**Waitress robot: tray delivery for restaurants**

**Who and why**
- Restaurants that are short of runners want a robot to carry dishes to tables, greet guests and return. It should draw attention: a human-sized waitress in a long dress, with a tray held out in front.
- Staff load it and choose the table. Guests take the dishes themselves.

**Volume**
- 200 a year.

**Size and mass**
- Height 1,500 mm; at most 600 mm wide and 800 mm long.
- Turns on the spot within a 1,100 mm circle.
- At most 55 kg, so that two people can lift it.

**Carrying**
- 10 kg of dishes, centred on the tray.
- Tray 850 to 1,100 mm above the floor, with at least 340 by 220 mm flat.

**Driving**
- Up to 0.65 m/s, on ramps to 1:12 and over 5 mm floor edges.
- Follows magnetic tape, 30 mm wide, and reads 13.56 MHz tags at the tables. Both are already in the floors.
- 8 hours on a charge, driving a third of the time. 24 V supply; 100 W while driving.

**Safety**
- Detects people and chairs ahead.
- An emergency stop within reach of staff halts it within 0.3 m at full speed and load, and holds it on the ramp.
- Staff can wheel it away by hand after a stop or a fault.
- Stays upright at 10 degrees of tilt in any direction, loaded (the angle of IEC 60335-1).
- Stays upright when pushed at the shoulder with a fifth of its weight.

**Guests**
- A face that shows expression, speech, and a touch screen of at least 8 inches.

**Environment**
- Indoors, 0 to 40 °C, mopped floors, loose hair and threads.

**Design reasoning**

**A tall figure with its load in front**

The awkward load is 10 kg held out ahead of a narrow, tall body. With the tray's middle 292 mm ahead of the body's axis, the dishes give 98 N × 0.292 m = 29 N m forward. I budget 45 kg for the robot, so it weighs about 540 N loaded. A 1:12 ramp then pulls with 540 × 0.083 = 45 N.

Nothing in the brief asks the arms or head to move. Motors at the shoulders would have to hold about 14 N m each whenever the tray is full, and would add mass high up. The figure is therefore rigid, and only the running gear moves.

**Six wheels under a 540 mm skirt**

Two driven wheels, 400 mm apart, steer by running at different speeds. Their axle lies 20 mm ahead of the body's axis, so the tray's corner sweeps a circle of about 930 mm.

Four 50 mm casters carry the attitude. They swivel inside the skirt with about 4.5 mm to spare, so they can't stand further out. The front pair goes far ahead and close together (201 mm ahead, 140 mm apart), against the tray's load. The rear pair goes wide, 308 mm apart.

Drive wheels fixed rigidly among four casters would lose grip in any dip or at the foot of a ramp. Each drive therefore rides on a sprung arm, with 6 degrees or 9 mm of travel each way. The arm trails from a pivot 85 mm ahead of the axle, so thrust at the floor presses the tyre down by 62.5/85 = 0.74 N for each newton.

**How strong the wheel springs may be**

Stronger springs give more grip, but they also lift the chassis behind the front casters and help it tip forward. The spring is compressed from 74 to 42 mm at 1.1 N/mm, which gives 35 N. Through levers of 135 and 85 mm, and with the drive's own weight, that puts about 74 N on each tyre. This suits the brakes on a dry floor, and no more.

I estimate the loaded centre of mass at 53 mm ahead and 487 mm up. With the front rollers swivelled back to 183 mm ahead, the robot tips forward at a slope of (540 × 0.130 − 148 × 0.163) / (540 × 0.487) = 0.175, or about 10 degrees. That leaves no margin.

**Motor, gearhead and brake**

A 60 W, 24 V brushless motor gives 0.19 N m at 3,000 rpm. Through 30:1 at 75% efficiency that is 4.3 N m at the wheel, 8.6 at peak, and 100 rpm. On a 125 mm wheel this makes 0.65 m/s and 138 N of thrust for the pair, or 275 N at peak.

The 5 mm edge is the hard case: a 50 mm roller needs 0.75 of its load as thrust. I estimate 160 N in all, above the rating but well under the peak. From rest it takes a grip of about 0.6.

A spring-applied brake of 0.05 N m on each motor gives 0.05 × 30 / 0.75 = 2 N m at the wheel, or 64 N for both. That exceeds the ramp's 45 N. The wheel sits directly on the gearhead's 12 mm shaft, whose bearings take 450 N. A turned guard fills the bore behind the wheel to 0.5 mm, against hair. Each caster is bought with thread guards: two discs on its fork, sunk into the roller's sides with 0.5 mm to spare. Without them hair would wind onto its bare axle.

**Steel carries the tray, plastic makes the dress**

If the shells carried the dishes, formed plastic would creep and the tray would sink. Instead a 6 mm steel chassis plate carries a bent bracket that bridges the batteries. On it stands a 40 mm square tube with 2 mm walls. A shoulder bar is held to its upper end by two cheek plates, and a 20 mm square tube runs through each arm into the palm.

In the upper arm, 49 N × 0.288 m = 14 N m acts on about 670 mm³ at the lower bolt hole, which is 21 MPa, or twice that if one hand takes everything. The column sees about 11 MPa at its bolt holes. S235 yields at 235 MPa, and even the lowest weld class of EN 1993-1-9 bears 36 MPa two million times, and 42 MPa a million times, so the steel is ample; stiffness keeps the tray level. Shoulder screws in holes reamed after welding set the arms' angle.

The skirt stands on the chassis and the bodice hangs on the column, so the two must not butt. The skirt's top slides 10 mm inside the bodice. Over 0 to 40 °C the ABS grows or shrinks by about 1.6 mm each way (0.00009 × 870 × 20), and the joint has 4 mm.

**Making 200 dresses a year**

Injection tools for shells a metre tall don't suit 200 sets. Hand-laid fibreglass would work, but every part would need filling. I choose vacuum-formed ABS, 3 mm for the dress. It needs draft and no undercuts, so the body parts along its sides, where it is widest, with 2 degrees at the seam. Front and back of the skirt come off one tool. Deep flanks draw thinner, so ribs are bonded behind the seams.

The frame's steel parts are laser-cut and bent, or sawn from tube and welded. Hands and small tabs are printed in filament; ear rings and cuff beads in resin. The visor is formed smoked acrylic.

**Eight hours, and weight where it helps**

Driving a third of the time at 100 W and waiting at 20 W averages 47 W, or 373 Wh in 8 hours. Two sealed 12 V, 20 Ah lead-acid batteries in series hold 480 Wh. Lithium would be lighter, but these 12 kg lie low and behind the axle, where they steady the figure.

**Stopping, and moving a dead robot**

The stop button on the back drops two relays in series and both brakes; the logic stays on. A sunk button between the shoulders opens the brakes while it is held and keeps the drives off, so staff can push the robot away. It works down to 19 V.

**Sensing, face and wiring**

Tape sensors at front and rear and a tag reader hang under the chassis. Four ultrasonic probes look ahead and to both sides at 478 mm, and an infrared sensor at 351 mm. Nothing looks back, so the robot only drives forward, round a loop of tape. A 10-inch tablet sits on the chest, and blue LEDs behind the visor make eyes and mouth.

The power board, controller and motor drivers stand on one aluminium plate on the column. A loom climbs the column, and the motors' leads hang loose through grommets to follow the arms.

**Building and servicing**

The drives, casters and floor sensors go on the chassis first, then the battery box, column, batteries and boards. The skirt drops over the column before the shoulders go on. Arms, chest, control panel, back, head and tray follow.

A 196 by 510 mm opening in the back of the skirt gives access to batteries and electronics. Drives and casters come off from below, and the crown lifts off the face board.

**Check against the brief**

- Height 1,500 mm: met. Width about 540 and length about 712 mm: met. Turning circle about 930 mm: met.
- Mass: 45 kg budgeted against 55, before the chassis grows; to be weighed.
- Tray: top face at 966 mm, about 380 by 245 mm flat: met. 10 kg: arm cores and column are strong enough; the tray, its bonds and the printed hands are to be tested.
- Speed 0.65 m/s: met. Ramp: rated thrust suffices to climb it, and the brakes to hold on it, if the tyres grip. Nose down, braking leaves them 148 − 0.74 × 45 = 115 N, so they need a grip of 0.39, which a mopped floor may not give. The wheel springs must become so strong that less grip will do, both here and at the 5 mm edge, which now takes 0.6. Grip at the ramp's foot is to be tested. 5 mm edge: to be tested, at peak torque.
- 24 V: met. 100 W and 8 hours: to be tested. The day takes 78% of the rated charge, which is hard on lead-acid. What the batteries give at 0 °C, with age and before the cut-out at 22.6 V must be worked out; if that is too little for 8 hours on one charge, they must be larger.
- Stop button, 997 mm up on the back, within reach of staff: met. Stop within 0.3 m: on the level 0.65² × 55 / (2 × 64) = 0.18 m plus reaction; to be tested. Missed when running down a 1:12 ramp, where 64 − 45 = 19 N is left and the stop takes about 0.6 m. Even with no reaction time, 0.3 m takes 0.65² × 55 / (2 × 0.3) + 45 = 84 N. The brakes must give that and enough more for their reaction and a heavier chassis, with stronger wheel springs for their grip.
- Tape, tags and detection ahead: provided for; to be tested on site. Moving by hand: to be tested, since about 40 N at the shoulder lifts the rear casters. The button works down to 19 V, unless the fault has blown a fuse that feeds it. Below that, or with the fuse gone, the brakes stay shut: missed. They also need a release by hand that works without current and closes when let go; how its pull reaches both brakes, which swing with the drive arms, has to be worked out.
- 10 degrees of tilt: just missed forward (0.175, where 10 degrees is 0.176), else to be tested. Forward has no margin, and 10 kg must stay in the middle of the tray. Sideways it heels onto a drive wheel first.
- Push of a fifth of its weight: missed. 108 N at 1.18 m is 127 N m; the drive wheels resist 540 × 0.2 = 108 N m at best. Forward, about 40 N already lifts the rear casters. This is the price of hiding the wheels under so small a skirt. Chassis and hem must grow, within 600 by 800 mm, and the wheels move out with them, until the robot withstands this push and the tilt, loaded or empty, despite the lift of the stronger springs. Sideways the drive wheels must stand more than 127 / 540 = 0.235 m from the middle, with 0.3 m to the edge; a layout must first show that this leaves room for tyre, skirt and the lean on the springs.
- Screen, 9.6 inches: met. Face and speech: provided for. Choosing the table: provided for, by a 4.3-inch touch panel on the back.
- 0 to 40 °C: the waist joint has room; the rest is to be tested.
- Wet floors, hair and threads: the drive wheels and the casters have guards; to be tested.
- 200 a year, or about four a week: the chosen processes suit it, but the hours of forming, printing and welding for each robot aren't worked out yet.

The model that follows has none of these changes yet. I hold back its release until all of them are made.

design.py (build123d, millimetres) builds the pieces and their assembly, and ends with product, the parts list, where each made piece names the folder of its shop programs. Its other words: bodies: what moves as one, the first standing still; joins: how the copies of a body hold; joints: a tree, each at 0 in the pose drawn; stops: copies that meet at the end of a range; couples: gears, screws, belts and cables; rolls: how it runs on the floor; springs: their two ends; cables: drawn only; order: each copy with the way it comes from, and how far; show: about six seconds of the product at work; along: threaded on before the wire is fixed; carries: the load of its use; yearly: how many are made in a year; spec: the ratings, loads, sizes and flows of such a product; drives: what moves each axis; tools: tool points with their payload; unit: two parts of one bought reducer or screw. Part 1 of 3:

FILE: design.py
"""Waitress robot: a rigid figure with a tray, on four casters and two sprung, braked drive wheels; it follows magnetic tape."""
import functools
import math

from build123d import *


# ---------------------------------------------------------------- sizes of the figure
WALL = 3
BOND = 0.15  # bond line between shells and what is glued into them
SEAM = 0.15  # each half stops this short of the parting plane
SKIN = 0.16  # paint and the formed wall's spare thickness, under the heads of screws on curved shells
DRAFT = 2
HEM, CUFF, COLLAR = 30, 965, 1198
WAIST_LAP = 10  # the skirt's top slides in the bodice with 1.2 of play or more; 4 of travel each way take up the scatter of shells and frame, and 0 to 40 C
SKIRT_ROWS = [  # height, half width, half depth, half width of the flat ahead and behind
    (-30, 244, 244, 0), (30, 264, 264, 0), (90, 269, 269, 0), (150, 247, 247, 0), (210, 207, 207, 0), (270, 164, 164, 0), (330, 135, 135, 0),
    (390, 123, 123, 0), (450, 127, 127, 0), (510, 141, 141, 0), (570, 157, 157, 0), (630, 166, 165, 0), (690, 163, 160, 0), (750, 147, 141, 0),
    (810, 124, 117, 0), (870, 108, 98, 2), (930, 115, 91, 17), (990, 124, 89, 38), (1050, 130, 89, 55)]
BODICE_ROWS = [  # height, drop at the throat; the trunk's half width, flat, front, back and reach; the sleeve's outside, half width, half depth and start angle; the armpit's dent
    (944, 0, 120, 20, 92, 94, 120, 221, 35, 36, 180, 14),
    (965, 0, 127, 31, 94, 95, 127, 222, 36, 38, 180, 14),
    (986, 0, 133, 45, 98, 96, 133, 222, 37, 40, 180, 14),
    (1005, 0, 136, 62, 102, 96, 136, 222, 38, 42, 180, 14),
    (1022, 0, 137, 66, 102, 96, 136, 223, 39, 44, 172, 6),
    (1048, 0, 144, 66, 102, 96, 137, 223, 41, 47, 144, 3),
    (1078, 0, 150, 66, 102, 96, 137, 223, 44, 49, 130, 4),
    (1105, 0, 155, 66, 102, 96, 135, 222, 46, 51, 116, 3),
    (1123, 0, 159, 66, 102, 96, 133, 220, 49, 52, 107, 1),
    (1140, 0, 164, 62, 102, 96, 128, 215, 56, 53, 97, 0),
    (1159, 3, 178, 15, 90, 82, 115, 200, 68, 52, 84, 0),
    (1173, 6, 165, 0, 68, 64, 94, 171, 84, 46, 72, 0),
    (1181, 8, 115, 0, 56, 55, 62, 130, 96, 41, 62, 0),
    (1185, 8, 58, 0, 50, 50, 38, 64, 64, 46, 40, 0),
    (1188, 6, 49, 0, 49, 49, 32, 49, 49, 49, 38, 0),
    (1200, 0, 49, 0, 49, 49, 32, 49, 49, 49, 38, 0),
    (1218, 0, 49, 0, 49, 49, 32, 49, 49, 49, 38, 0)]
CHEST, BACK = -102, 96  # the flats behind the tablet and the control panel
NECKLINE, NECKLINE_Z, NECKLINE_RADIUS = 44, 1181, 6  # the collar's vee: half width, point, and its round
PROBE_Z, PROBE_ANGLES, PROBE_HOLE = 478, (-63, -21, 21, 63), 19
PORT_Z, PORT_HOLE = 351, 18
GRILLE_Z, GRILLE_RINGS, GRILLE_HOLE = 866, ((0, 1), (26, 6), (48, 12)), 4  # rings: radius, holes
ARM_X, ARM_TOE_IN, ARM_WALL, ARM_TOP, WRIST = 186, 14, 2.5, 978, 207
ARM_ROWS = [  # reach and height of the outer edge, the same of the inner edge, half width
    (-31, 1010, 31, 1010, 31), (-31, 972, 31, 972, 31), (-31, 933, 33, 941, 32), (-31, 892, 35, 917, 33), (-30, 853, 38, 900, 33),
    (-18, 826, 43, 892, 33), (10, 816, 51, 889, 33), (50, 823, 67, 891, 32), (98, 842, 97, 899, 30), (152, 867, 144, 916, 27),
    (207, 892, 201, 940, 24), (262, 916, 260, 964, 23)]
PALM_ROWS = [  # reach, underside, top, half width
    (207, 892, 943, 24), (228, 900, 954, 27), (250, 906, 967, 33), (274, 910, 975, 38), (298, 918, 977, 41), (318, 929, 976, 41), (334, 942, 972, 37), (341, 951, 966, 28)]
FINGERS = [  # across, reach, height and radius at the knuckle, then at the tip; under the tray
    ((27, 308, 945, 12), (26, 378, 960, 8)), ((9, 310, 942, 12), (8, 388, 960, 8)), ((-10, 309, 943, 12), (-10, 382, 960, 8)),
    ((-27, 306, 947, 11), (-27, 364, 960, 7)), ((15, 250, 940, 15), (52, 304, 958, 9))]
TRAY_WIDTH, TRAY_DEPTH, TRAY_CORNER, TRAY_Y, TRAY_Z = 436, 300, 36, -292, 962
TRAY_HEIGHT, TRAY_FLARE, TRAY_INSET, TRAY_WALL = 20, 42, 24, 3.8  # flare: degrees from upright; inset: from the edge to the floor
HEAD_Y, HEAD_Z, HEAD_TILT, HEAD_RADIUS, HEAD_WALL = -23, 1370, -14, 130, 2
JAW_ROWS = [(128, -30), (122, -59), (110, -88), (91, -116), (67, -139), (37, -158), (0, -166)]  # radius, height
BROW = [(0, -124), (20, -119), (45, -106), (72, -86), (95, -68), (111, -53), (120, -43), (124, -36), (131, -22)]  # the window in plan, above the seam
CHIN = [(0, -80), (15, -74), (42, -62), (70, -47), (98, -31), (114, -29), (124, -36), (134, -46)]  # and below it
VISOR_WALL, VISOR_BACK, VISOR_TOP, VISOR_BOTTOM = 2, -17, 72, -144
LINER_WALL, LINER_WINDOW, LINER_WINDOW_Z = 1.5, (148, 96, 20), -50  # blacks out all but the lit face
EAR_SWEEP, EAR_DROP, EAR_RING, EAR_CAP, EAR_FACE = 7, 10, 99, 60, 137  # degrees behind and below the head's cross axis; diameters; distance from its centre
NECK, NECK_WALL, THROAT_Z, THROAT_HOLE = 90, 3, 1193, 8
TABLET, TABLET_Z, TABLET_FACE, PICTURE = (250, 174, 10), 1082, -122, (207, 128)
EYE_Z, EYE_START, LED_PITCH, SMILE_Z, SMILE_RADIUS, LIPS_Z, LEDS = 1383, 18, 5.6, 1309, 27, 1323, 8
CUFF_BEAD, ARMPIT_X = (10, 3), 140  # height, and how far it stands out from the sleeve; the gap between sleeve and trunk

# ---------------------------------------------------------------- sizes of the running gear
TRACK, WHEEL, TYRE_WIDTH, AXLE_Y = 400, 125, 32, -20  # the axle lies between the centres of mass of the empty and the loaded robot
AXLE_Z = WHEEL / 2
DECK_Z, DECK, PLATE = 102, 6, 4  # underside of the chassis plate, which clears the motors at full bump; steel of the chassis; of the brackets
DECK_TOP = DECK_Z + DECK
DECK_RADIUS, DECK_WIDTH, DECK_WING_Y = 250, 356, 60  # narrow between the wheels; behind them its wings carry the rear casters
MOTOR, MOTOR_LENGTH, GEARHEAD, GEARHEAD_LENGTH, GEARHEAD_X, RATIO, BRAKE, BRAKE_LENGTH = 57, 43, 52, 52, 176, 30, 40, 25
PILOT, GEARHEAD_PCD, OUTPUT_LENGTH = 32, 45, 25  # face of a 52 mm planetary gearhead: 32 pilot, 4 x M5 on 45, shaft 12 x 25
SHAFT, SHAFT_SLIP, SHAFT_COLLAR, SHAFT_THREAD = 12, 11.97, (15, 3), 10  # collar: diameter and height; depth of the M4 in the shaft's end
KEY, KEY_LENGTH, KEY_X, KEYWAY_DEPTH, HUB_KEYWAY = 4, 16, 191, 2.5, 1.8  # DIN 6885 for a 12 shaft
HUB_X, HUB_LENGTH, RIM = 182, 20, 101
PIVOT_Y, SWING, NOSE, LOBE = -105, 6, (17, 14), 26  # the drive arm trails, so that thrust presses its wheel down; degrees each way; its nose: length and half height; half height at the gearhead
PIVOT_BLOCK, PIVOT_LEAD_IN, PIVOT_SCREW_PITCH, PIVOT_THREAD = (40, 25, 52), 1, 22, (13, 18)  # its width is milled; depths of thread and drill
BUSH, BUSH_FLANGE = (12, 14, 12), (20, 1)  # flanged plain bearing: bore, outside, length; flange
PIVOT_SLEEVE, PIVOT_HEAD = (11.95, 42.4), (15.95, 9)  # diameters and lengths; between its head and the arm's long cheek, block and bushes have 0.4 of float
FORK, FORK_HOLE = 45, 16  # the arm's inside width is left as bent: its short cheek slides on the sleeve's head, and may lie 2 off either way
PIVOT_X = GEARHEAD_X - PIVOT_SLEEVE[1] / 2
SPRING_X, SPRING_Y, TAIL_Z, TAIL_WIDTH = 152, 30, 53, 36  # the arm's tail carries the spring
WHEEL_SPRING, WHEEL_SPRING_COILS = (26, 1.8), (7, 74)  # outside and wire; active coils and free length: 35 N, which with the drive's weight give 74 N at the tyre; the casters keep the rest
SEAT, SEAT_FLANGE, SEAT_HOLE, SEAT_BORE, PEG, PEG_BORE = (21.5, 6), (27, 1.5), 18, 14, (19, 20), 10.2  # diameters and heights of the spring's seat, and of the peg above it
GUIDE, BUFFER, GUIDE_WASHER = (10, 70), (20, 4), (20, 2, 10.5)  # the shoulder screw in the spring; the rubber stops on it
FRONT_CASTER, REAR_CASTER = (70, -201), (154, 145)  # as far out as they swivel under the skirt: the front pair far ahead, against the tray's load, and the rear pair wide
CASTERS_AT = {f"{end} {side}": (s * x, y) for end, (x, y) in (("front", FRONT_CASTER), ("rear", REAR_CASTER)) for side, s in (("left", 1), ("right", -1))}
CASTER_HEIGHT, CASTER_TRAIL, ROLLER, ROLLER_WIDTH, CASTER_PLATE, CASTER_PITCH = 70, 18, 50, 20, (50, 50, 2), 38
CASTER_GUARD = (26, 1.5)  # thread guards on the fork: diameter, and how deep they sit in the roller's sides
TAPE_SENSOR, TAPE_Y, TAPE_Z, TAPE_X, TAPE_SCREW_Y = (160, 24, 24), 74, 24, 60, 61
READER, READER_Y, READER_Z = (80, 50, 19), 10, 28
READER_POSTS = [(x, READER_Y + y) for x in (-34, 34) for y in (-19, 19)]
GROMMETS, GROMMET_HOLE = [(102, -78), (-102, -78), (0, -52)], 22

# ---------------------------------------------------------------- sizes of the supply and the frame
BATTERY, BATTERY_Y, TERMINAL, BATTERY_POST, BATTERY_RECESS = (181, 77, 167), 44, (78, 12), (14, 10), 25  # 12 V 20 Ah; its M5 posts stand in corner recesses, flush with its top
BOX_SHEET, BOX_SIDE, BOX_FRONT, BOX_LIP, BOX_PLAY, MAT = 2, 50, 140, 22, 1.5, 3
BOX_SCREWS = [(x, y) for x in (-74, 74) for y in (-12, 100)]
BATTERY_Z = DECK_TOP + BOX_SHEET + MAT
BATTERY_TOP = BATTERY_Z + BATTERY[2]
PAD, PAD_SQUEEZE = (60, 14, 6), 2  # foam under the lips takes up the batteries' scatter of 2 in height
LIP_Z = BATTERY_TOP + PAD[2] - PAD_SQUEEZE
SHEET, CLAMP_WIDTH, CLAMP_SLOT, CLAMP_SCREWS = 2, 70, 4, [(-20, 138), (20, 138)]
FUSE, FUSE_X, FUSE_AHEAD, LUG_LENGTH = (30, 14, 10), 49, 36, 19  # the holder on each battery, ahead of its posts
DRIVER, DRIVER_X, DRIVER_Z, DRIVER_PITCH = (60, 90, 25), 36, 481, 81
BOARD, STANDOFF = 1.6, 10
POWER_BOARD, POWER_Z, POWER_HOLES = (136, 100), 380, [(x, y) for x in (-63, 0, 63) for y in (-45, 45)]
BATTERY_PLUGS, BATTERY_PLUG, BATTERY_PLUG_PITCH = {"front battery": (-16, -40), "rear battery": (16, -40)}, (15.5, 8.1, 24), 7.2  # XT60
POWER_TERMINALS = {"charger": (-47, -29), "key": (-47, 26), "left driver": (-18, 36), "right driver": (18, 36)}
POWER_SOCKETS = {"stop": (4, -54, 4), "controller": (10, 48, 26), "left brake": (2, -50, -40), "right brake": (2, 50, -40), "release": (6, -52, 14)}  # ways, x, y
CONTROLLER, CONTROLLER_Z, CONTROLLER_HOLES = (136, 110), 587, [(x, y) for x in (-63, 63) for y in (-50, 50)]
CONTROLLER_SOCKETS = {  # 12 V lies only on those of five, seven and ten ways, so no lead for 5 V or for a driver's signals fits there
    "left driver": (6, -47, -48), "power": (10, 0, -48), "right driver": (6, 47, -48), "front tape": (5, -57, -14), "rear tape": (5, -57, -32), "reader": (5, 57, -32),
    "outer left probe": (4, -57, 4), "inner left probe": (4, -57, 22), "outer right probe": (4, 57, 4), "inner right probe": (4, 57, 22), "port": (4, 57, -14),
    "speaker": (2, -40, 48), "face": (8, -6, 48), "tablet": (7, 18, 48), "panel": (4, 38, 48)}
FACE_BOARD, FACE_Y, FACE_Z, FACE_HOLES = (136, 100), -100, 1348, [(x, y) for x in (-62, 62) for y in (-44, 18)]
FACE_SOCKETS = {"left ear": (2, 28, 0), "controller": (8, 6, 0), "microphone": (2, -14, 0), "right ear": (2, -28, 0)}
SOCKET_HEIGHT, TERMINAL_HEIGHT = 10, 22
BRIDGE_Z, BRIDGE_WIDTH, BRIDGE_DEPTH, LEG_X, FLANGE_X, FLANGE_Y = 304, 200, 110, 130, 168, 112  # the body bracket bridges the batteries
FLANGE_BOLTS = [(x, y) for x in (-152, 152) for y in (-84, 84)]
FEET_AT, FOOT = [(166, -162, 46.2), (214, 89, 113)], (36, 30)  # the skirt's left feet: place of the screw, and degrees from ahead, square to the wall; width and height
COLUMN, TUBE_WALL, TUBE_CORNER, COLUMN_FOOT, COLUMN_BOLTS = 40, 2, 4, (108, 6), 80
COLUMN_Z, SHOULDER_Z, COLUMN_GAP = BRIDGE_Z + COLUMN_FOOT[1], 1116, 2  # the column's sawn top stays clear of the shoulder bar: the upper cheek bolt alone sets the shoulders' height
COLUMN_TOP = SHOULDER_Z - COLUMN / 2 - COLUMN_GAP
CHEEK, CHEEK_FLARE, CHEEK_GAP, CHEEK_BOLTS_Z = (50, 132, 3), (4, 15), 0.2, (1018, 1082)  # the flared end: out and down; the welding jig's shim, which is the play on the column
SHOULDER_SCREWS = [(x, SHOULDER_Z + z) for x in (-88, 88) for z in (-9, 9)]
CORE, CORE_CORNER, CORE_REACH, CORE_Z, CORE_TOP, CORE_BOLTS_Z = 20, 3, 4, 830, 1100, (996, 1078)
FIT, FIT_LOOSE = 8, 8.2  # arms and shoulders sit on ISO 7379 shoulder screws: reamed holes, but for the lower one in each plate, which takes up the error in pitch
FOREARM_Z, FOREARM_RISE, FOREARM_LENGTH, SHOULDER_PLATE = 844, 20, 268, 6
WELD_CHAMFER, SLEEVES = 0.8, {8: (12, 2.5), 5: (10, 2)}  # for each bolt through a tube: outside and wall of the sleeve that it tightens on
NECK_PLATE, NECK_PLATE_Z, NECK_SCREWS = (64, 48), 1250, [(x, y) for x in (-22, 22) for y in (-14, 14)]
RIB, RIB_DEPTH, FORMER_Z, LOOM_X = 10, 16, 956, 44  # ABS of ribs and formers
STRIP_DEPTH, BODICE_POST, BODICE_POST_AT = 5, 18, (194, 1112)  # behind the arms' seams; the post in each shoulder, at x and z
NECK_Z, NECK_TOP = 1172, NECK_PLATE_Z + PLATE + RIB
BOARD_PLATE, BOARD_PLATE_Z, BOARD_PLATE_SCREWS_Z = (144, 320), 486, (360, 612)
SPEAKER, SPEAKER_Y, SPEAKER_PITCH, SPEAKER_SCREWS_Z = 78, -76, 62, (772, 796)
CLIPS_Z, BRIDGE_CLIP = (745, 900), (76, -30)
HATCH, HATCH_Z, HATCH_CORNER, HATCH_GAP = (196, 510), 415, 14, 1  # its opening lays batteries, boards and drivers bare
HATCH_SCREWS = {"lower": (171, 16), "upper": (658, 24)}  # height, angle from the middle
TAB = (36, 44, 10)
MOUNT_Z, MOUNT_PITCH, MOUNT_SPACER, LEAD_HOLE = 1078, 75, 10, (18, 1000, 7)  # VESA 75; the tablet's lead enters at x, z
PANEL_Y, PANEL_WIDTH, PANEL_Z, PANEL_TOP, PANEL_SCREWS = 81, 144, 982, 1142, [(x, z) for x in (-40, 40) for z in (1028, 1120)]
STRUT_Z, STRUT_WIDTH = 973, 72  # the panel's strut passes under the cheek plates, and inside the skirt's top
TOUCH, TOUCH_Z, TOUCH_SCREWS = (122, 74, 18), 1074, (104, 56)
CONTROLS_Z, RELEASE_Z = 997, 1128  # the brake release lies between the shoulders, under the thumb of a hand that pushes there
CONTROLS = {"stop": (0, CONTROLS_Z, 22, 42), "key": (46, CONTROLS_Z, 19, 26), "charger": (-46, CONTROLS_Z, 16, 26), "release": (0, RELEASE_Z, 16, 20)}  # x, z, thread, hole in the bodice
BOSS, BOSS_REACH, PALM_SCREW_Z = (24, 12), 292, 929
CROWN_SCREW_ANGLES, CROWN_SCREW_RISE, EAR_HOLE, EAR_SPEAKER = (140, 220), 4, 30, (26, 6)
CLINCH = {3: (4.2, 6.3, 1.5), 4: (5.4, 7.9, 2), 5: (6.4, 8.7, 2)}  # clinch nuts: hole, body and its height
CLEAR = {3: 3.4, 4: 4.5, 5: 5.5, 6: 6.6, 8: 9}  # ISO 273, medium
COUNTERSINK = 2.24  # ISO 10642: the head, in diameters

# ---------------------------------------------------------------- sculpted bodies
BASE = (Align.CENTER, Align.CENTER, Align.MIN)
HANG = (Align.CENTER, Align.CENTER, Align.MAX)
CUT = Mode.SUBTRACT


def sin(angle):
    return math.sin(math.radians(angle))


def cos(angle):
    return math.cos(math.radians(angle))


def block(x0, x1, y0, y1, z0, z1):
    return Solid.make_box(x1 - x0, y1 - y0, z1 - z0, Plane((x0, y0, z0)))


def blend(points, t):
    """The place at t (0 at the first point, 1 at the next) on the fair curve that these points steer."""
    i = min(int(t), len(points) - 2)
    f, b, c = t - i, points[i], points[i + 1]
    a = points[i - 1] if i else [2 * p - q for p, q in zip(b, c)]
    d = points[i + 2] if i + 2 < len(points) else [2 * q - p for p, q in zip(b, c)]
    weights = ((1 - f) ** 3, 4 - 6 * f * f + 3 * f ** 3, 1 + 3 * f + 3 * f * f - 3 * f ** 3, f ** 3)
    return tuple(sum(w * v for w, v in zip(weights, values)) / 6 for values in zip(a, b, c, d))


def faired(points, steps):
    return [blend(points, k / steps) for k in range((len(points) - 1) * steps + 1)]


def steering(rows):
    """The points that steer a fair curve through these rows."""
    points = list(rows)
    for _ in range(30):
        points = [tuple(p + want - have for p, want, have in zip(points[k], row, blend(points, k))) for k, row in enumerate(rows)]
    return points


def oval(angle, flat):
    """A point of half an oval, 2 wide and 1 deep, that is drafted at both ends; the angle runs from its middle."""
    across = sin(angle) / cos(DRAFT)
    round_ = max(abs(across) - flat, 0) / (1 - flat) * cos(DRAFT)
    return across, (math.sqrt(1 - round_ ** 2) - sin(DRAFT)) / (1 - sin(DRAFT))


def arch(x0, z0, x1, z1, depth, flat=0, steps=24):
    """Half an oval toward -y, whose ends run on past the parting plane."""
    step = (180 - 2 * DRAFT) / steps
    past = math.radians(step)
    turns = [(-1 - past * sin(DRAFT), -past), *(oval(DRAFT - 90 + k * step, flat) for k in range(steps + 1)), (1 + past * sin(DRAFT), -past)]
    return [((x0 + x1 + u * (x1 - x0)) / 2, -depth * v, (z0 + z1 + u * (z1 - z0)) / 2) for u, v in turns]


def lofted(grid, inset):
    """The solid behind a grid of sections that arch toward -y, moved in by inset."""
    grid, wires = [[Vector(p) for p in row] for row in grid], []
    for i, row in enumerate(grid):
        before, after, points = grid[max(i - 1, 0)], grid[min(i + 1, len(grid) - 1)], []
        for k, point in enumerate(row):
            inward = (after[k] - before[k]).cross(row[min(k + 1, len(row) - 1)] - row[max(k - 1, 0)]).normalized()
            if i in (0, len(grid) - 1):  # the end sections stay flat
                across = (row[-1] - row[0]).cross(Vector(0, 1, 0)).normalized()
                inward -= across * inward.dot(across)
                inward /= inward.dot(inward)
            points.append(point + inward * inset)
        wires.append(Wire([Edge.make_spline(points, parameters=list(range(len(points)))), Edge.make_line(points[-1], points[0])]))
    return Solid.make_loft(wires)


SKIRT_CURVE = steering(SKIRT_ROWS)


@functools.cache
def skirt_body(inset=0):
    """A half of the skirt, facing -y; front and back come off one tool."""
    return lofted([arch(-a, z, a, z, b, max(flat, 0) / a) for z, a, b, flat in faired(SKIRT_CURVE, 3)[1:-2]], inset)


def skirt_point(z, angle):
    _, a, b, flat = blend(SKIRT_CURVE, (z - SKIRT_ROWS[0][0]) / (SKIRT_ROWS[1][0] - SKIRT_ROWS[0][0]))
    u, v = oval(angle, max(flat, 0) / a)
    return Vector(a * u, -b * v, z)


def skirt_spot(z, angle):
    """A plane on the outside of the skirt's half, its z pointing out and its y up; the angle runs from the middle toward +x."""
    around = skirt_point(z, angle + 0.1) - skirt_point(z, angle - 0.1)
    return Plane(skirt_point(z, angle), around, around.cross(skirt_point(z + 1, angle) - skirt_point(z - 1, angle)))


def skirt_inside(z, angle, inset):
    """The point at that height which lies so far inside the skirt's outer face."""
    spot = skirt_spot(z, angle)
    level = Vector(spot.z_dir.X, spot.z_dir.Y, 0)
    return spot.origin - level * inset / level.dot(level)


def bodice_section(row, rear):
    """The points that steer one level of the bodice: trunk, armpit and sleeve."""
    z, drop, a, flat, front, back, reach, outside, sa, sb, start, dent = row
    trunk = [(x := reach * sin(10 * k), (back if rear else front) * math.sqrt(1 - (max(x - flat, 0) / (a - flat)) ** 2)) for k in range(10)]
    swell = 3 / (2 + cos(start / 5))
    sleeve = [(outside - sa + sa * swell * cos(start * k / 5), sb * swell * sin(start * k / 5)) for k in (5, 4, 3, 2, 1)]
    (x0, y0), (x1, y1) = trunk[-1], sleeve[0]
    armpit = [(x0 + (x1 - x0) * f, y0 + (y1 - y0) * f - dent) for f in (1 / (3 + dent / 2), 1 - 1 / (3 + dent / 2))]
    step = sleeve[-1][1] / 2
    lean = max((outside - sleeve[-1][0]) / 5, step * sin(DRAFT) * 1.5)
    side = [(outside - lean, step), (outside, 0), (outside + lean, -max(step, 1.5 * dent, 9))]
    half = [(x, -y, z - (0 if rear else drop * max(y / front, 0) ** 2)) for x, y in trunk + armpit + sleeve + side]
    return [(-x, y, z) for x, y, z in half[:0:-1]] + half


@functools.cache
def bodice_body(rear, inset=0):
    """A half of the bodice with its sleeves, facing -y."""
    levels = [faired(bodice_section(row, rear), 2) for row in BODICE_ROWS]
    return lofted(list(zip(*(faired(column, 4) for column in zip(*levels)))), inset)


def bodice_spot(rear, row, place):
    """A plane on the outside of the bodice's half, its z pointing out; row and place count the levels and their points, with fractions."""
    def point(v, u):
        return Vector(blend([blend(bodice_section(each, rear), u) for each in BODICE_ROWS], v))

    around = point(row, place + 0.01) - point(row, place - 0.01)
    return Plane(point(row, place), around, around.cross(point(row + 0.01, place) - point(row - 0.01, place)))


def reached(rising, value, low, high):
    """Where a rising function has this value."""
    for _ in range(18):
        middle = (low + high) / 2
        low, high = (middle, high) if rising(middle) < value else (low, middle)
    return middle


@functools.cache
def arm_body(inset=0):
    """The half of an arm toward -y: x is its reach from the shoulder."""
    rows = faired(steering(ARM_ROWS), 3)[:-1][::-1]
    return lofted([arch(*row, steps=16) for row in rows], inset)


def jaw_profile(inset):
    """The head's outline from its seam down to the chin, moved in by inset."""
    ways = [(0, 0, -1), (-1, 0, 0)]
    outline = Edge.make_spline([(HEAD_RADIUS, 0, 0), *((r, 0, z) for r, z in JAW_ROWS)], ways)
    points = [outline @ (k / 14) + Vector((outline % (k / 14)).Z, 0, -(outline % (k / 14)).X) * inset for k in range(1, 14)]
    return Edge.make_spline([(HEAD_RADIUS - inset, 0, 0), *points, (0, 0, JAW_ROWS[-1][1] + inset)], ways)


@functools.cache
def head_body(inset=0, domed=True):
    """The egg of the head, its seam at z = 0; without the dome it runs straight up from there."""
    r, lower = HEAD_RADIUS - inset, jaw_profile(inset)
    upper = [Edge.make_three_point_arc((r, 0, 0), (r * cos(45), 0, r * sin(45)), (0, 0, r))] if domed else Wire.make_polygon([(r, 0, 0), (r, 0, r), (0, 0, r)], close=False).edges()
    return Solid.revolve(Face(Wire([*upper, lower, Edge.make_line((0, 0, r), lower @ 1)])), 360, Axis.Z).rotate(Axis.Z, 90)


def window(points):
    """The visor's window in plan: all that lies ahead of this line and its mirror image."""
    sides = [Edge.make_spline([(s * x, y) for x, y in points]) for s in (1, -1)]
    x, y = points[-1]
    return Face(Wire([*sides, *Wire.make_polygon([(x, y), (x, -185), (-x, -185), (-x, y)], close=False).edges()]))


# ---------------------------------------------------------------- frames
HEAD = Pos(0, HEAD_Y, HEAD_Z) * Rot(HEAD_TILT, 0, 0)
ARMS = [Pos(s * ARM_X, 0, 0) * Rot(0, 0, -90 - s * ARM_TOE_IN) for s in (1, -1)]  # left, right
FOREARM = Pos(CORE_REACH + CORE / 2, 0, FOREARM_Z) * Rot(0, -FOREARM_RISE, 0)
TURNED, FLIPPED = Rot(0, 0, 180), Rot(180, 0, 0)
SIDES = [Pos(), TURNED]  # left and right, or front and back
UP, DOWN, LEFT, RIGHT, AHEAD, BEHIND = (0, 0, 1), (0, 0, -1), (1, 0, 0), (-1, 0, 0), (0, -1, 0), (0, 1, 0)


def ahead(x, y, z):
    """A place whose z points ahead and whose y points up."""
    return Pos(x, y, z) * Rot(90, 0, 0)


def behind(x, y, z):
    return Pos(x, y, z) * TURNED * Rot(90, 0, 0)


def axle(x, y=AXLE_Y):
    """A place on the left and one on the right of the axle, or of the pivots; their z points out and their x down."""
    return [Pos(0, y, AXLE_Z) * side * Pos(x, 0, 0) * Rot(0, 90, 0) for side in SIDES]


def square(pitch, other=None):
    return [(x * pitch / 2, y * (other or pitch) / 2) for x in (-1, 1) for y in (-1, 1)]


def both(points):
    """Points of the left drive, and the same on the right."""
    return [(s * x, y) for s in (1, -1) for x, y in points]


def ear_plane(side):
    """In the head's coordinates: at its centre, the z pointing out through an ear."""
    way = Vector(side * cos(EAR_SWEEP) * cos(EAR_DROP), sin(EAR_SWEEP) * cos(EAR_DROP), -sin(EAR_DROP))
    return Plane((0, 0, 0), Vector(0, 0, 1).cross(way), way)


def grille():
    """The belly's sound holes, as x and z."""
    return [(r * sin(360 * k / n), GRILLE_Z + r * cos(360 * k / n)) for r, n in GRILLE_RINGS for k in range(n)]


FRONT_HOLES = [*((skirt_spot(PROBE_Z, a), PROBE_HOLE) for a in PROBE_ANGLES), (skirt_spot(PORT_Z, 0), PORT_HOLE),
               *((skirt_spot(z, math.degrees(math.asin(x / skirt_point(z, 90 - DRAFT).X))), GRILLE_HOLE) for x, z in grille())]
HATCH_SPOTS = {row: [skirt_spot(z, s * angle) for s in (1, -1)] for row, (z, angle) in HATCH_SCREWS.items()}
CROWN_SPOT = Rot(90 - CROWN_SCREW_RISE, 0, 0) * Pos(0, 0, HEAD_RADIUS)
CROWN_SPOTS = [Rot(0, 0, a) * CROWN_SPOT for a in CROWN_SCREW_ANGLES]
NECK_HOLE = HEAD.inverse() * Pos(0, 0, NECK_TOP - 40)
FEET = both([(x, y) for x, y, _ in FEET_AT])
FOOT_PLACES = [Pos(s * x, y, DECK_TOP) * Rot(0, 0, s * turn) for s in (1, -1) for x, y, turn in FEET_AT]
LAST_PLACE = len(bodice_section(BODICE_ROWS[0], True)) - 1
POST_ROW = reached(lambda row: bodice_spot(True, row, LAST_PLACE / 2).origin.Z, BODICE_POST_AT[1], 1, len(BODICE_ROWS) - 2)
POST_PLACE = reached(lambda place: bodice_spot(True, POST_ROW, place).origin.X, BODICE_POST_AT[0], LAST_PLACE / 2, LAST_PLACE - 1)
POST_SPOTS = [bodice_spot(True, POST_ROW, place) for place in (LAST_PLACE - POST_PLACE, POST_PLACE)]  # left and right, once the back is turned
DRIVER_SCREWS = [(x, DRIVER_Z + z) for x, z in square(2 * DRIVER_X, DRIVER_PITCH)]
BOARD_POSTS = [(x, z + y) for z, mounts in ((POWER_Z, POWER_HOLES), (CONTROLLER_Z, CONTROLLER_HOLES)) for x, y in mounts]
TAPE_SCREWS = square(2 * TAPE_X, 2 * TAPE_SCREW_Y)
GEARHEAD_HOLES = square(GEARHEAD_PCD * sin(45))
CASTER_SCREWS = [(x + u, y + v) for x, y in CASTERS_AT.values() for u, v in square(CASTER_PITCH)]
SPRINGS = both([(SPRING_X, SPRING_Y)])
PIVOT_SCREWS = both([(PIVOT_X + s * PIVOT_SCREW_PITCH / 2, PIVOT_Y) for s in (1, -1)])
DECK_TAPPED = {3: READER_POSTS, 4: BOX_SCREWS + TAPE_SCREWS + CLAMP_SCREWS, 6: CASTER_SCREWS, 8: SPRINGS + FLANGE_BOLTS}
BATTERY_POSTS = [(s * TERMINAL[0], BATTERY[1] / 2 - TERMINAL[1]) for s in (1, -1)]  # plus, minus
MOUNT_HOLES = [(x, MOUNT_Z + z) for x, z in square(MOUNT_PITCH)]
EYES = [(s * (EYE_START + k * LED_PITCH), EYE_Z - FACE_Z) for s in (1, -1) for k in range(LEDS)]
LIPS = [((k - (LEDS - 1) / 2) * LED_PITCH, LIPS_Z - FACE_Z) for k in range(LEDS)]
SMILE = [(SMILE_RADIUS * math.sin(t), SMILE_Z - FACE_Z + SMILE_RADIUS * (1 - math.cos(t))) for t in ((k - (LEDS - 1) / 2) * 1.1 * LED_PITCH / SMILE_RADIUS for k in range(LEDS))]


# ---------------------------------------------------------------- features that many pieces share
def holes(diameter, *places, depth=40):
    """Drills the piece in hand at these places, along their z and through on both sides."""
    with Locations(*places):
        Cylinder(diameter / 2, depth, mode=CUT)


def folded(plane, thickness, *corners):
    """The section of a bent sheet along this middle line, with an inside radius of one thickness."""
    with BuildSketch(plane) as section:
        with BuildLine():
            FilletPolyline(*corners, radius=1.5 * thickness)
        trace(line_width=thickness)
    return section.sketch


def profile(*points):
    """Half the section of a turned piece, as radius and height."""
    return Face(Wire.make_polygon([(r, 0, z) for r, z in points]))


def tube_section(plane, size, corner):
    with BuildSketch(plane) as section:
        RectangleRounded(size, size, corner)
        RectangleRounded(size - 2 * TUBE_WALL, size - 2 * TUBE_WALL, corner - TUBE_WALL, mode=CUT)
    return section.sketch


def arcs(points):
    """A chain of arcs through an odd number of points."""
    return [Edge.make_three_point_arc(*points[k:k + 3]) for k in range(0, len(points) - 2, 2)]


# ---------------------------------------------------------------- the dress
def skirt_half():
    return (skirt_body() & block(-300, 300, -300, -SEAM, HEM, CUFF + WAIST_LAP)) - skirt_body(WALL)


def hatch_outline(gap=0):
    with BuildSketch(Plane.XZ) as outline:
        with Locations((0, HATCH_Z)):
            RectangleRounded(HATCH[0] - 2 * gap, HATCH[1] - 2 * gap, HATCH_CORNER - gap)
    return outline.sketch


def make_skirt_front():
    with BuildPart() as skirt:
        add(skirt_half())
        for size in (PROBE_HOLE, PORT_HOLE, GRILLE_HOLE):
            holes(size, *(spot for spot, d in FRONT_HOLES if d == size), depth=20)
    return skirt.part


def make_skirt_back():
    with BuildPart() as skirt:
        add(skirt_half())
        extrude(hatch_outline(), 300, mode=CUT)
    return skirt.part


def make_hatch():
    with BuildPart() as hatch:
        add(skirt_half())
        extrude(hatch_outline(HATCH_GAP), 300, mode=Mode.INTERSECT)
        holes(CLEAR[4], *HATCH_SPOTS["lower"], *HATCH_SPOTS["upper"], depth=20)
    return hatch.part


def hatch_tab(row, way):
    """Bonded behind the edge of the opening; the hatch lies on it."""
    with BuildPart() as tab:
        with Locations((0, way * 10, -WALL - TAB[2])):
            Box(TAB[0], TAB[1], 2 * TAB[2], align=BASE)
        add(HATCH_SPOTS[row][0].to_local_coords(skirt_body(WALL + 0.1)), mode=Mode.INTERSECT)
        holes(5, (0, 0))  # M4 heat-set insert
    return tab.part


def make_lower_hatch_tab():
    return hatch_tab("lower", -1)


def make_upper_hatch_tab():
    return hatch_tab("upper", 1)


def make_skirt_foot():
    """Bonded into the bell, on a jig that sets its height from the hem; it stands on the chassis plate, screwed from below."""
    with BuildPart() as foot:
        with BuildSketch():
            with Locations((0, -14)):
                RectangleRounded(FOOT[0], 52, 4)
        extrude(amount=FOOT[1])
        with BuildSketch(Plane.YZ):
            Polygon((12, 14), (12, FOOT[1]), (-4, FOOT[1]), align=None)
        extrude(amount=FOOT[0], both=True, mode=CUT)
        add(skirt_body(WALL + BOND).moved(FOOT_PLACES[0].inverse()), mode=Mode.INTERSECT)
        Cylinder(3.5, 12, align=BASE, mode=CUT)  # M6 heat-set insert
    return foot.part


def make_seam_rib():
    """Bonded across the side seam, inside both halves of the skirt."""
    heights = [HEM + 8 + (FORMER_Z - HEM - 8) * k / 36 for k in range(37)]
    with BuildPart() as rib:
        with BuildSketch(Plane.XZ):
            with BuildLine():
                outer, inner = ([(skirt_inside(z, 89.8 - DRAFT, WALL + 3 * BOND + depth).X, z) for z in heights[::step]] for depth, step in ((0, 1), (RIB_DEPTH, 2)))
                add(arcs(outer) + arcs(inner))
                Line(outer[0], inner[0])
                Line(outer[-1], inner[-1])
            make_face()
        extrude(amount=RIB / 2, both=True)
    return rib.part


def make_waist_former():
    """Closes the skirt round the column, and slides on it; so it centres the skirt's top in the bodice."""
    faces = ([skirt_inside(z, (89.8 - DRAFT) * (k / 10 - 1), WALL + BOND) for k in range(21)] for z in (FORMER_Z, FORMER_Z + RIB))
    half = [min(pair, key=lambda p: math.hypot(p.X, p.Y)) for pair in zip(*faces)]
    half = [(p.X, p.Y if 0 < k < 20 else 0) for k, p in enumerate(half)]
    with BuildPart() as former:
        with BuildSketch():
            with BuildLine():
                add(arcs(half) + arcs([(-x, -y) for x, y in half]))
            make_face()
            RectangleRounded(COLUMN + 0.6, COLUMN + 0.6, TUBE_CORNER, mode=CUT)
            with Locations((LOOM_X, 0), (-LOOM_X, 0)):
                SlotOverall(40, 24, rotation=90, mode=CUT)
        extrude(amount=RIB)
    return former.part


def bodice_half(rear):
    return (bodice_body(rear) & block(-300, 300, -300, -SEAM, CUFF, COLLAR)) - bodice_body(rear, WALL)


def neckline():
    with BuildSketch(Plane.XZ) as vee:
        Polygon((0, NECKLINE_Z), (2 * NECKLINE, 2 * COLLAR - NECKLINE_Z), (-2 * NECKLINE, 2 * COLLAR - NECKLINE_Z), align=None)
        fillet(vee.vertices().sort_by(Axis.Y)[0], NECKLINE_RADIUS)
    return vee.sketch


def make_bodice_front():
    with BuildPart() as bodice:
        add(bodice_half(False))
        extrude(neckline(), 120, mode=CUT)
        holes(CLEAR[4], *(ahead(x, CHEST, z) for x, z in MOUNT_HOLES))
        holes(LEAD_HOLE[2], ahead(LEAD_HOLE[0], CHEST, LEAD_HOLE[1]))
    return bodice.part


def touch_window():
    with BuildSketch(Plane.XZ) as opening:
        with Locations((0, TOUCH_Z)):
            RectangleRounded(TOUCH[0] + 2, TOUCH[1] + 2, 7)
    return opening.sketch


def make_bodice_back():
    with BuildPart() as bodice:
        add(bodice_half(True))
        extrude(touch_window(), 120, mode=CUT)
        holes(CLEAR[4], *(ahead(x, -BACK, z) for x, z in PANEL_SCREWS))
        holes(CLEAR[4], *POST_SPOTS, depth=12)
        for x, z, _, size in CONTROLS.values():
            holes(size, ahead(-x, -BACK, z))
    return bodice.part


def seam_strip(edge, depth):
    """The outline of a strip behind a seam. Its edge is an odd number of points, each with the way inward."""
    outer, inner = ([tuple(point + inward.normalized() * inset)[:2] for point, inward in edge] for inset in (0, depth))
    with BuildSketch(Plane.XZ) as outline:
        with BuildLine():
            add(arcs(outer) + arcs(inner))
            Line(outer[0], inner[0])
            Line(outer[-1], inner[-1])
        make_face()
    return outline.sketch


def make_bodice_rib():
    """Bonded into the front's seam from cuff to collar; the back laps over it, on a bead of sealant."""
    edge, first, last = [], 1.8, 12.7
    for row in (first + (last - first) * k / 28 for k in range(29)):
        spot = bodice_spot(False, row, reached(lambda place: bodice_spot(False, row, place).offset(-WALL).origin.Y, -RIB / 2, LAST_PLACE - 4, LAST_PLACE - 1)).offset(-WALL - BOND)
        edge.append((Vector(spot.origin.X, spot.origin.Z), -Vector(spot.z_dir.X, spot.z_dir.Z)))
    with BuildPart() as rib:
        extrude(seam_strip(edge, RIB), RIB / 2, both=True)
    return rib.part


def make_left_bodice_post():
    """Bonded into the front of the shoulder; a screw draws the back down on it."""
    (x, z), half = BODICE_POST_AT, BODICE_POST / 2
    with BuildPart() as post:
        add(bodice_body(False, WALL + BOND) & block(x - half, x + half, CHEST, 0, z - half, z + half))
        add(bodice_body(True, WALL + 0.05).moved(TURNED) & block(x - half, x + half, 0, BACK, z - half, z + half))
        holes(5, TURNED * POST_SPOTS[0].location, depth=22)  # M4 heat-set insert
    return post.part


def make_right_bodice_post():
    with BuildPart() as post:
        add(make_left_bodice_post())
        mirror(about=Plane.YZ, mode=Mode.REPLACE)
    return post.part


def make_cuff_bead_a():
    """The raised hem of the sleeve: ahead on the left arm, behind on the right. It is bonded on"""
    height, proud = CUFF_BEAD
    with BuildPart() as bead:
        add(bodice_body(False, -proud) & block(ARMPIT_X, 300, -300, -SEAM, CUFF, CUFF + height))
        fillet(bead.edges().sort_by(SortBy.LENGTH)[-2:], proud / 2)
        add(bodice_body(False, -BOND), mode=CUT)
    return bead.part


def make_cuff_bead_b():
    with BuildPart() as bead:
        add(make_cuff_bead_a())
        mirror(about=Plane.YZ, mode=Mode.REPLACE)
    return bead.part


# ---------------------------------------------------------------- arms and tray
def make_arm_shell_a():
    """The inner half of the left arm, and the outer half of the right."""
    with BuildPart() as shell:
        add(arm_body() & block(-60, WRIST - 2 * SEAM, -60, -SEAM, 700, ARM_TOP))
        add(arm_body(ARM_WALL), mode=CUT)
    return shell.part


def make_arm_shell_b():
    with BuildPart() as shell:
        add(make_arm_shell_a())
        mirror(about=Plane.XZ, mode=Mode.REPLACE)
    return shell.part


def arm_strip(inner):
    """Bonded behind one seam of the arm, to both shells, from the rib to the hand's spigot."""
    curve, edge, first, last = [row[2:4] if inner else row[:2] for row in steering(ARM_ROWS)], [], 1.3, 9.6
    for t in (first + (last - first) * k / 32 for k in range(33)):
        way = (Vector(blend(curve, t + 0.01)) - Vector(blend(curve, t - 0.01))).normalized()
        inward = Vector(way.Y, -way.X) * (1 if inner else -1)
        edge.append((Vector(blend(curve, t)) + inward * (ARM_WALL + 6 * BOND), inward))
    with BuildPart() as strip:
        extrude(seam_strip(edge, STRIP_DEPTH), RIB / 2, both=True)
    return strip.part


def make_outer_arm_strip():
    return arm_strip(False)


def make_inner_arm_strip():
    return arm_strip(True)


def make_arm_rib():
    with BuildPart() as rib:
        with BuildSketch():
            Circle(ARM_ROWS[1][4] - ARM_WALL - 3 * BOND)
            with Locations((CORE_REACH, 0)):
                RectangleRounded(CORE + 0.3, CORE + 0.3, CORE_CORNER, mode=CUT)
        extrude(amount=RIB)
    return rib.part


def finger(knuckle, tip):
    (v0, u0, z0, r0), (v1, u1, z1, r1) = knuckle, tip
    root, way = Vector(u0, v0, z0), Vector(u1 - u0, v1 - v0, z1 - z0)
    with BuildSketch(Plane.XZ) as half:
        with BuildLine():
            side = Polyline((0, way.length + r1), (0, 0), (r0, 0), (r1, way.length))
            TangentArc(side @ 1, side @ 0, tangent=side % 1)
        make_face()
    return Solid.revolve(half.sketch.face(), 360, Axis.Z).moved(Plane(root, x_dir=way.cross(Vector(0, 1, 0)), z_dir=way).location)


def make_left_hand():
    """Palm up. It is bonded on the forearm's core, and its spigot lies in the wrist."""
    _, low, high, half = PALM_ROWS[0]
    with BuildPart() as hand:
        for reach, z0, z1, width in PALM_ROWS:
            with BuildSketch(Plane.YZ.offset(reach)):
                with Locations((0, (z0 + z1) / 2)):
                    Ellipse(width, (z1 - z0) / 2)
        loft()
        for knuckle, tip in FINGERS:
            add(finger(knuckle, tip))
        split(bisect_by=Plane.XY.offset(TRAY_Z), keep=Keep.BOTTOM)
        with BuildSketch(Plane.YZ.offset(WRIST)):
            with Locations((0, (low + high) / 2)):
                Ellipse(half - ARM_WALL - 0.5, (high - low) / 2 - ARM_WALL - 1)
        extrude(amount=12, dir=(-cos(24), 0, -sin(24)))
        with BuildSketch(Plane(FOREARM * Plane.YZ.location)):
            RectangleRounded(CORE + 0.4, CORE + 0.4, CORE_CORNER)
        extrude(amount=FOREARM_LENGTH, mode=CUT)
        with Locations((BOSS_REACH, 0, TRAY_Z)):
            Cylinder(BOSS[0] / 2 + BOND, BOSS[1], align=HANG, mode=CUT)
            Cylinder(CLEAR[5] / 2, 60, align=HANG, mode=CUT)
        with Locations((BOSS_REACH, 0, PALM_SCREW_Z)):
            Cylinder(5, 30, align=HANG, mode=CUT)
    return hand.part


def make_right_hand():
    with BuildPart() as hand:
        add(make_left_hand())
        mirror(about=Plane.XZ, mode=Mode.REPLACE)
    return hand.part


def tray_dish(inset, margin):
    """All that lies above the tray's underside (inset 0) or its top face (inset one wall), out to margin past its edge."""
    floor = TRAY_INSET + inset * math.tan(math.radians(90 - TRAY_FLARE) / 2)
    rim = TRAY_HEIGHT - TRAY_WALL + inset
    with BuildPart() as dish:
        with BuildSketch(Plane.XY.offset(inset)):
            RectangleRounded(TRAY_WIDTH - 2 * floor, TRAY_DEPTH - 2 * floor, TRAY_CORNER + 4 - floor)
        extrude(amount=rim - inset, taper=-TRAY_FLARE)
        with Locations((0, 0, rim)):
            Box(TRAY_WIDTH + 2 * margin, TRAY_DEPTH + 2 * margin, 20, align=BASE)
        fillet(dish.faces().sort_by(Axis.Z)[0].edges(), 8 - inset)
        fillet(dish.faces().filter_by(Plane.XY).sort_by(Axis.Z)[1].inner_wires()[0].edges(), 3 + inset)
    return dish.part


def tray_outline():
    with BuildSketch() as outline:
        RectangleRounded(TRAY_WIDTH, TRAY_DEPTH, TRAY_CORNER)
    return outline.sketch


def make_tray():
    with BuildPart() as tray:
        extrude(tray_outline(), TRAY_HEIGHT + 1)
        add(tray_dish(0, 10), mode=Mode.INTERSECT)
        add(tray_dish(TRAY_WALL, 20), mode=CUT)
    return tray.part


def make_tray_boss():
    with BuildPart() as boss:
        Cylinder(BOSS[0] / 2, BOSS[1], align=BASE)
        chamfer(boss.edges().sort_by(Axis.Z)[0], 1)
        holes(6, (0, 0))  # M5 heat-set insert
    return boss.part


# ---------------------------------------------------------------- the head
def head_half(side):
    """The shell above (1) or below (-1) the seam."""
    return (head_body() & block(-200, 200, -200, 200, *sorted((side * SEAM, side * 200)))) - head_body(HEAD_WALL)


def make_crown():
    with BuildPart() as crown:
        add(head_half(1))
        extrude(window(BROW), 200, both=True, mode=CUT)
        holes(CLEAR[3], *CROWN_SPOTS, depth=12)
    return crown.part


def make_jaw():
    with BuildPart() as jaw:
        add(head_half(-1))
        extrude(window(CHIN), 200, both=True, mode=CUT)
        holes(NECK + 2 * BOND, NECK_HOLE, depth=90)
        holes(EAR_HOLE, *(ear_plane(s).offset(HEAD_RADIUS) for s in (1, -1)))
    return jaw.part


VISOR_INSET = HEAD_WALL + BOND
LINER_INSET = VISOR_INSET + VISOR_WALL + BOND


def make_visor():
    """It lies behind the window, bonded to the jaw; the crown laps its upper edge."""
    with BuildPart() as visor:
        add(head_body(VISOR_INSET) & block(-200, 200, -200, VISOR_BACK, VISOR_BOTTOM, VISOR_TOP))
        add(head_body(VISOR_INSET + VISOR_WALL), mode=CUT)
    return visor.part


def liner_window():
    with BuildSketch(Plane.XZ) as opening:
        with Locations((0, LINER_WINDOW_Z)):
            RectangleRounded(*LINER_WINDOW)
    return opening.sketch


def liner_blank():
    return (head_body(LINER_INSET) & block(-200, 200, -200, VISOR_BACK, VISOR_BOTTOM + 2, VISOR_TOP - 2)) - head_body(LINER_INSET + LINER_WALL)

def make_visor_liner():
    with BuildPart() as liner:
        add(liner_blank())
        extrude(liner_window(), 200, mode=CUT)
    return liner.part


def make_crown_tab():
    with BuildPart() as tab:
        with Locations((0, -10, -HEAD_WALL - 9)):
            Box(24, 38, 12, align=BASE)
        add(head_body(HEAD_WALL + 0.05).moved(CROWN_SPOT.inverse()), mode=Mode.INTERSECT)
        holes(4, (0, 0))  # M3 heat-set insert
    return tab.part


def make_left_ear():
    """A ring bonded to the jaw; above the seam it stands clear, so that the crown lifts off."""
    bore, outside = EAR_CAP / 2 + BOND, EAR_RING / 2
    with BuildPart() as ear:
        with BuildSketch(Plane.XZ) as section:
            with BuildLine():
                Polyline((bore, EAR_FACE - 3), (bore, EAR_FACE - 25), (outside, EAR_FACE - 25), (outside, EAR_FACE - 8))
                ThreePointArc((bore, EAR_FACE - 3), (bore + 8, EAR_FACE), (outside, EAR_FACE - 8))
            make_face()
        revolve(axis=Axis.Z)
        add(ear_plane(1).to_local_coords(head_body(-BOND, False)), mode=CUT)
    return ear.part


def make_right_ear():
    with BuildPart() as ear:
        add(make_left_ear())
        mirror(about=Plane.YZ, mode=Mode.REPLACE)
    return ear.part


def make_ear_cap():
    """The disc in the ear; its spigot holds a small speaker and passes through the jaw."""
    spigot, edge = EAR_HOLE / 2 - BOND, EAR_CAP / 2
    with BuildPart() as cap:
        with BuildSketch(Plane.XZ):
            with BuildLine():
                Polyline((0, 2), (0, -1), (11, -1), (11, -3), (EAR_SPEAKER[0] / 2 + 0.15, -3), (EAR_SPEAKER[0] / 2 + 0.15, -11), (spigot, -11), (spigot, -2.5), (edge, -2.5), (edge, -1))
                TangentArc((0, 2), (edge, -1), tangent=(1, 0))
            make_face()
        revolve(axis=Axis.Z)
        with PolarLocations(7, 6):
            Cylinder(0.75, 20, mode=CUT)  # sound holes
    return cap.part


def make_neck():
    with BuildPart() as neck:
        with BuildSketch(Plane.XY.offset(NECK_Z)):
            Circle(NECK / 2)
            Circle(NECK / 2 - NECK_WALL, mode=CUT)
        extrude(amount=NECK_TOP - NECK_Z)
        holes(THROAT_HOLE, ahead(0, -NECK / 2, THROAT_Z), depth=20)
    return neck.part


def make_neck_floor():
    with BuildPart() as floor:
        with BuildSketch():
            Circle(NECK / 2 - NECK_WALL - 0.15)
            with Locations((0, NECK / 2)):
                RectangleRounded(22, 40, 6, mode=CUT)  # cable way
        extrude(amount=RIB)
        holes(CLEAR[4], *NECK_SCREWS)
    return floor.part


def make_face_bracket():
    upright, foot, top = FACE_Y + STANDOFF - SHEET / 2, NECK_TOP + SHEET / 2, FACE_Z + 28
    with BuildPart() as bracket:
        extrude(folded(Plane.YZ, SHEET, (22, foot), (upright, foot), (upright, top)), FACE_BOARD[0] / 2, both=True)
        with BuildSketch(Plane.XZ):
            half = [(31, NECK_TOP - 1), (31, NECK_TOP + 12), (FACE_BOARD[0] / 2, FACE_Z - 52), (FACE_BOARD[0] / 2, top)]
            Polygon(*half, *((-x, z) for x, z in half[::-1]), align=None)
            with Locations((0, FACE_Z)):
                RectangleRounded(80, 22, 5, mode=CUT)  # the board's plugs
        extrude(amount=120, both=True, mode=Mode.INTERSECT)
        holes(CLEAR[4], *((x, y, foot) for x, y in NECK_SCREWS))
        holes(4.2, *(ahead(x, upright, FACE_Z + y) for x, y in FACE_HOLES))  # M3 clinch standoffs
    return bracket.part


# ---------------------------------------------------------------- the frame inside the figure
def make_body_bracket():
    """Bridges the batteries and carries the column; bolted down, its splayed legs stiffen the chassis plate."""
    top, low, high = BRIDGE_WIDTH / 2 - PLATE / 2, DECK_TOP + PLATE / 2, BRIDGE_Z - PLATE / 2
    with BuildPart() as bracket:
        extrude(folded(Plane.XZ, PLATE, (-FLANGE_X, low), (-LEG_X, low), (-top, high), (top, high), (LEG_X, low), (FLANGE_X, low)), FLANGE_Y, both=True)
        with BuildSketch(Plane.YZ):
            half = [(FLANGE_Y, DECK_TOP), (FLANGE_Y, DECK_TOP + 20), (BRIDGE_DEPTH / 2, BRIDGE_Z - 20), (BRIDGE_DEPTH / 2, BRIDGE_Z)]
            Polygon(*half, *((-y, z) for y, z in half[::-1]), align=None)
        extrude(amount=FLANGE_X, both=True, mode=Mode.INTERSECT)
        with BuildSketch(*(Plane((s * (top + LEG_X) / 2, 0, (low + high) / 2), BEHIND, (s * (high - low), 0, LEG_X - top)) for s in (1, -1))):
            SlotOverall(120, 70, rotation=90)
        extrude(amount=PLATE, both=True, mode=CUT)
        fillet(bracket.edges().filter_by(Axis.Z).filter_by(lambda e: abs(e.center().X) > FLANGE_X - 1), 12)
        holes(CLEAR[8], *((x, y, low) for x, y in FLANGE_BOLTS), *((x, y, high) for x, y in square(COLUMN_BOLTS)))
        holes(11, *((x, y, low) for x, y in SPRINGS))  # clear the tips of the guide screws
    return bracket.part


def make_column_foot():
    with BuildPart() as foot:
        with BuildSketch():
            RectangleRounded(COLUMN_FOOT[0], COLUMN_FOOT[0], 12)
        extrude(amount=COLUMN_FOOT[1])
        holes(CLEAR[8], *square(COLUMN_BOLTS))
        holes(20, (0, 0))  # vents the tube
    return foot.part


COLUMN_PILOTS = [*(behind(0, COLUMN / 2, z) for z in BOARD_PLATE_SCREWS_Z), *(ahead(0, -COLUMN / 2, z) for z in SPEAKER_SCREWS_Z)]

COLUMN_SLEEVES, CORE_SLEEVES = ([ahead(0, 0, z) for z in heights] for heights in (CHEEK_BOLTS_Z, CORE_BOLTS_Z))
BAR_SLEEVES = [ahead(x, 0, z - SHOULDER_Z) for x, z in SHOULDER_SCREWS]


def sleeve_bore(bolt):
    return SLEEVES[bolt][0] + 0.2


def sleeve_holes(bolt, size, places):
    """Drills the tube in hand for its sleeves, with a weld chamfer on both sides."""
    r, end, c = sleeve_bore(bolt) / 2, size / 2, WELD_CHAMFER
    bore = Solid.revolve(profile((0, -end), (r + c, -end), (r, c - end), (r, end - c), (r + c, end), (0, end)), 360, Axis.Z)
    with Locations(*places):
        add(bore, mode=CUT)


def make_column():
    with BuildPart() as column:
        extrude(tube_section(Plane.XY.offset(COLUMN_Z), COLUMN, TUBE_CORNER), COLUMN_TOP - COLUMN_Z)
        sleeve_holes(8, COLUMN, COLUMN_SLEEVES)
        holes(3.3, *COLUMN_PILOTS, depth=10)  # ST4.2 tapping screws
    return column.part


BAR_END = ARM_X - (CORE / 2 + SHOULDER_PLATE) / cos(ARM_TOE_IN)


def make_shoulder_bar():
    with BuildPart() as bar:
        extrude(tube_section(Plane.YZ, COLUMN, TUBE_CORNER), ARM_X, both=True)
        for s in (1, -1):
            split(bisect_by=Plane((s * BAR_END, 0, 0), z_dir=(s * cos(ARM_TOE_IN), -sin(ARM_TOE_IN), 0)), keep=Keep.BOTTOM)
        sleeve_holes(5, COLUMN, BAR_SLEEVES)
    return bar.part


def sleeve(bolt, length, reamed=0):
    """Welded through a tube and dressed flush, so that the bolt doesn't crush it."""
    outside, wall = SLEEVES[bolt]
    with BuildPart() as tube:
        with BuildSketch():
            Circle(outside / 2)
            Circle(reamed / 2 or outside / 2 - wall, mode=CUT)
        extrude(amount=length / 2, both=True)
    return tube.part


def make_column_sleeve():
    return sleeve(8, COLUMN, FIT)


def make_shoulder_sleeve():
    return sleeve(5, COLUMN)


def make_arm_sleeve():
    return sleeve(8, CORE, FIT)


def make_cheek_plate():
    """Two of them, welded to the shoulder bar, straddle the column; their flared ends lead it in."""
    top, middle = SHOULDER_Z + 14, CHEEK[2] / 2
    knee = top - CHEEK[1]
    with BuildPart() as cheek:
        extrude(folded(Plane.YZ, CHEEK[2], (top, middle), (knee, middle), (knee - CHEEK_FLARE[1], middle + CHEEK_FLARE[0])), CHEEK[0] / 2, both=True)
        fillet(cheek.edges().filter_by(Axis.Z).group_by(Axis.Y)[-1], 6)
        for size, z in zip((FIT_LOOSE, FIT), CHEEK_BOLTS_Z):
            holes(size, (0, z))
    return cheek.part


def make_shoulder_plate():
    half = [(13, CORE_BOLTS_Z[0] - 13), (13, CORE_BOLTS_Z[0] + 30), (26, SHOULDER_Z - 26), (26, SHOULDER_Z + 26)]
    with BuildPart() as plate:
        with BuildSketch() as outline:
            Polygon(*half, *((-x, z) for x, z in half[::-1]), align=None)
            fillet(outline.vertices(), 6)
        extrude(amount=SHOULDER_PLATE / 2, both=True)
        for size, z in zip((FIT_LOOSE, FIT), CORE_BOLTS_Z):
            holes(size, (0, z))
    return plate.part


def make_upper_arm_core():
    with BuildPart() as core:
        extrude(tube_section(Plane.XY.offset(CORE_Z), CORE, CORE_CORNER), CORE_TOP - CORE_Z)
        sleeve_holes(8, CORE, CORE_SLEEVES)
    return core.part


def make_forearm_core():
    with BuildPart() as core:
        extrude(tube_section(Plane.YZ.offset(-CORE), CORE, CORE_CORNER), FOREARM_LENGTH + CORE)
        split(bisect_by=Plane((0, 0, 0), z_dir=(cos(FOREARM_RISE), 0, -sin(FOREARM_RISE))))
    return core.part


def make_neck_post():
    with BuildPart() as post:
        extrude(tube_section(Plane.XY, CORE, CORE_CORNER), NECK_PLATE_Z - SHOULDER_Z - COLUMN / 2)
    return post.part


def make_neck_plate():
    with BuildPart() as plate:
        with BuildSketch():
            RectangleRounded(*NECK_PLATE, 10)
        extrude(amount=PLATE)
        holes(4, *NECK_SCREWS)  # M4
        holes(8, (0, 0))  # vents the post
    return plate.part


def shoulder_hat(face, width, side):
    """The section of a bracket whose face lies at this y, and whose two flanges lie on the shoulder bar."""
    base, leg, flange = face - side * SHEET / 2, width / 2 - SHEET / 2, side * (COLUMN + SHEET) / 2
    end = SHOULDER_SCREWS[-1][0] + 11
    return folded(Plane.XY, SHEET, (-end, flange), (-leg, flange), (-leg, base), (leg, base), (leg, flange), (end, flange))


def make_screen_bracket():
    face, low, high = CHEST + WALL, MOUNT_Z - 45, MOUNT_Z + 45
    with BuildPart() as bracket:
        extrude(shoulder_hat(face, 96, -1), SHOULDER_Z + 20, dir=UP)
        with BuildSketch(Plane.YZ):
            Polygon((face, low), (face + 10, low), (-30, SHOULDER_Z - 19), (0, SHOULDER_Z - 19), (0, SHOULDER_Z + 19), (-30, SHOULDER_Z + 19), (face + 10, high), (face, high), align=None)
        extrude(amount=120, both=True, mode=Mode.INTERSECT)
        holes(CLEAR[4], *(ahead(x, face, z) for x, z in MOUNT_HOLES), depth=10)
        holes(CLINCH[5][0], *(ahead(x, -COLUMN / 2, z) for x, z in SHOULDER_SCREWS), depth=10)
    return bracket.part


def panel_strut():
    """Bent from the panel's lower edge; it takes a blow on the stop button to the column."""
    face, end, half = PANEL_Y - SHEET / 2, COLUMN / 2 + 1, STRUT_WIDTH / 2
    with BuildPart() as strut:
        extrude(folded(Plane.YZ, SHEET, (face, PANEL_Z + 1), (face, STRUT_Z), (end, STRUT_Z)), half, both=True)
        with BuildSketch(Plane.XY.offset(PANEL_Z)):
            side = [(COLUMN / 2, end), (half, PANEL_Y - 14), (half, PANEL_Y)]
            Polygon(*side, *((-x, y) for x, y in side[::-1]), align=None)
        extrude(amount=20, both=True, mode=Mode.INTERSECT)
    return strut.part
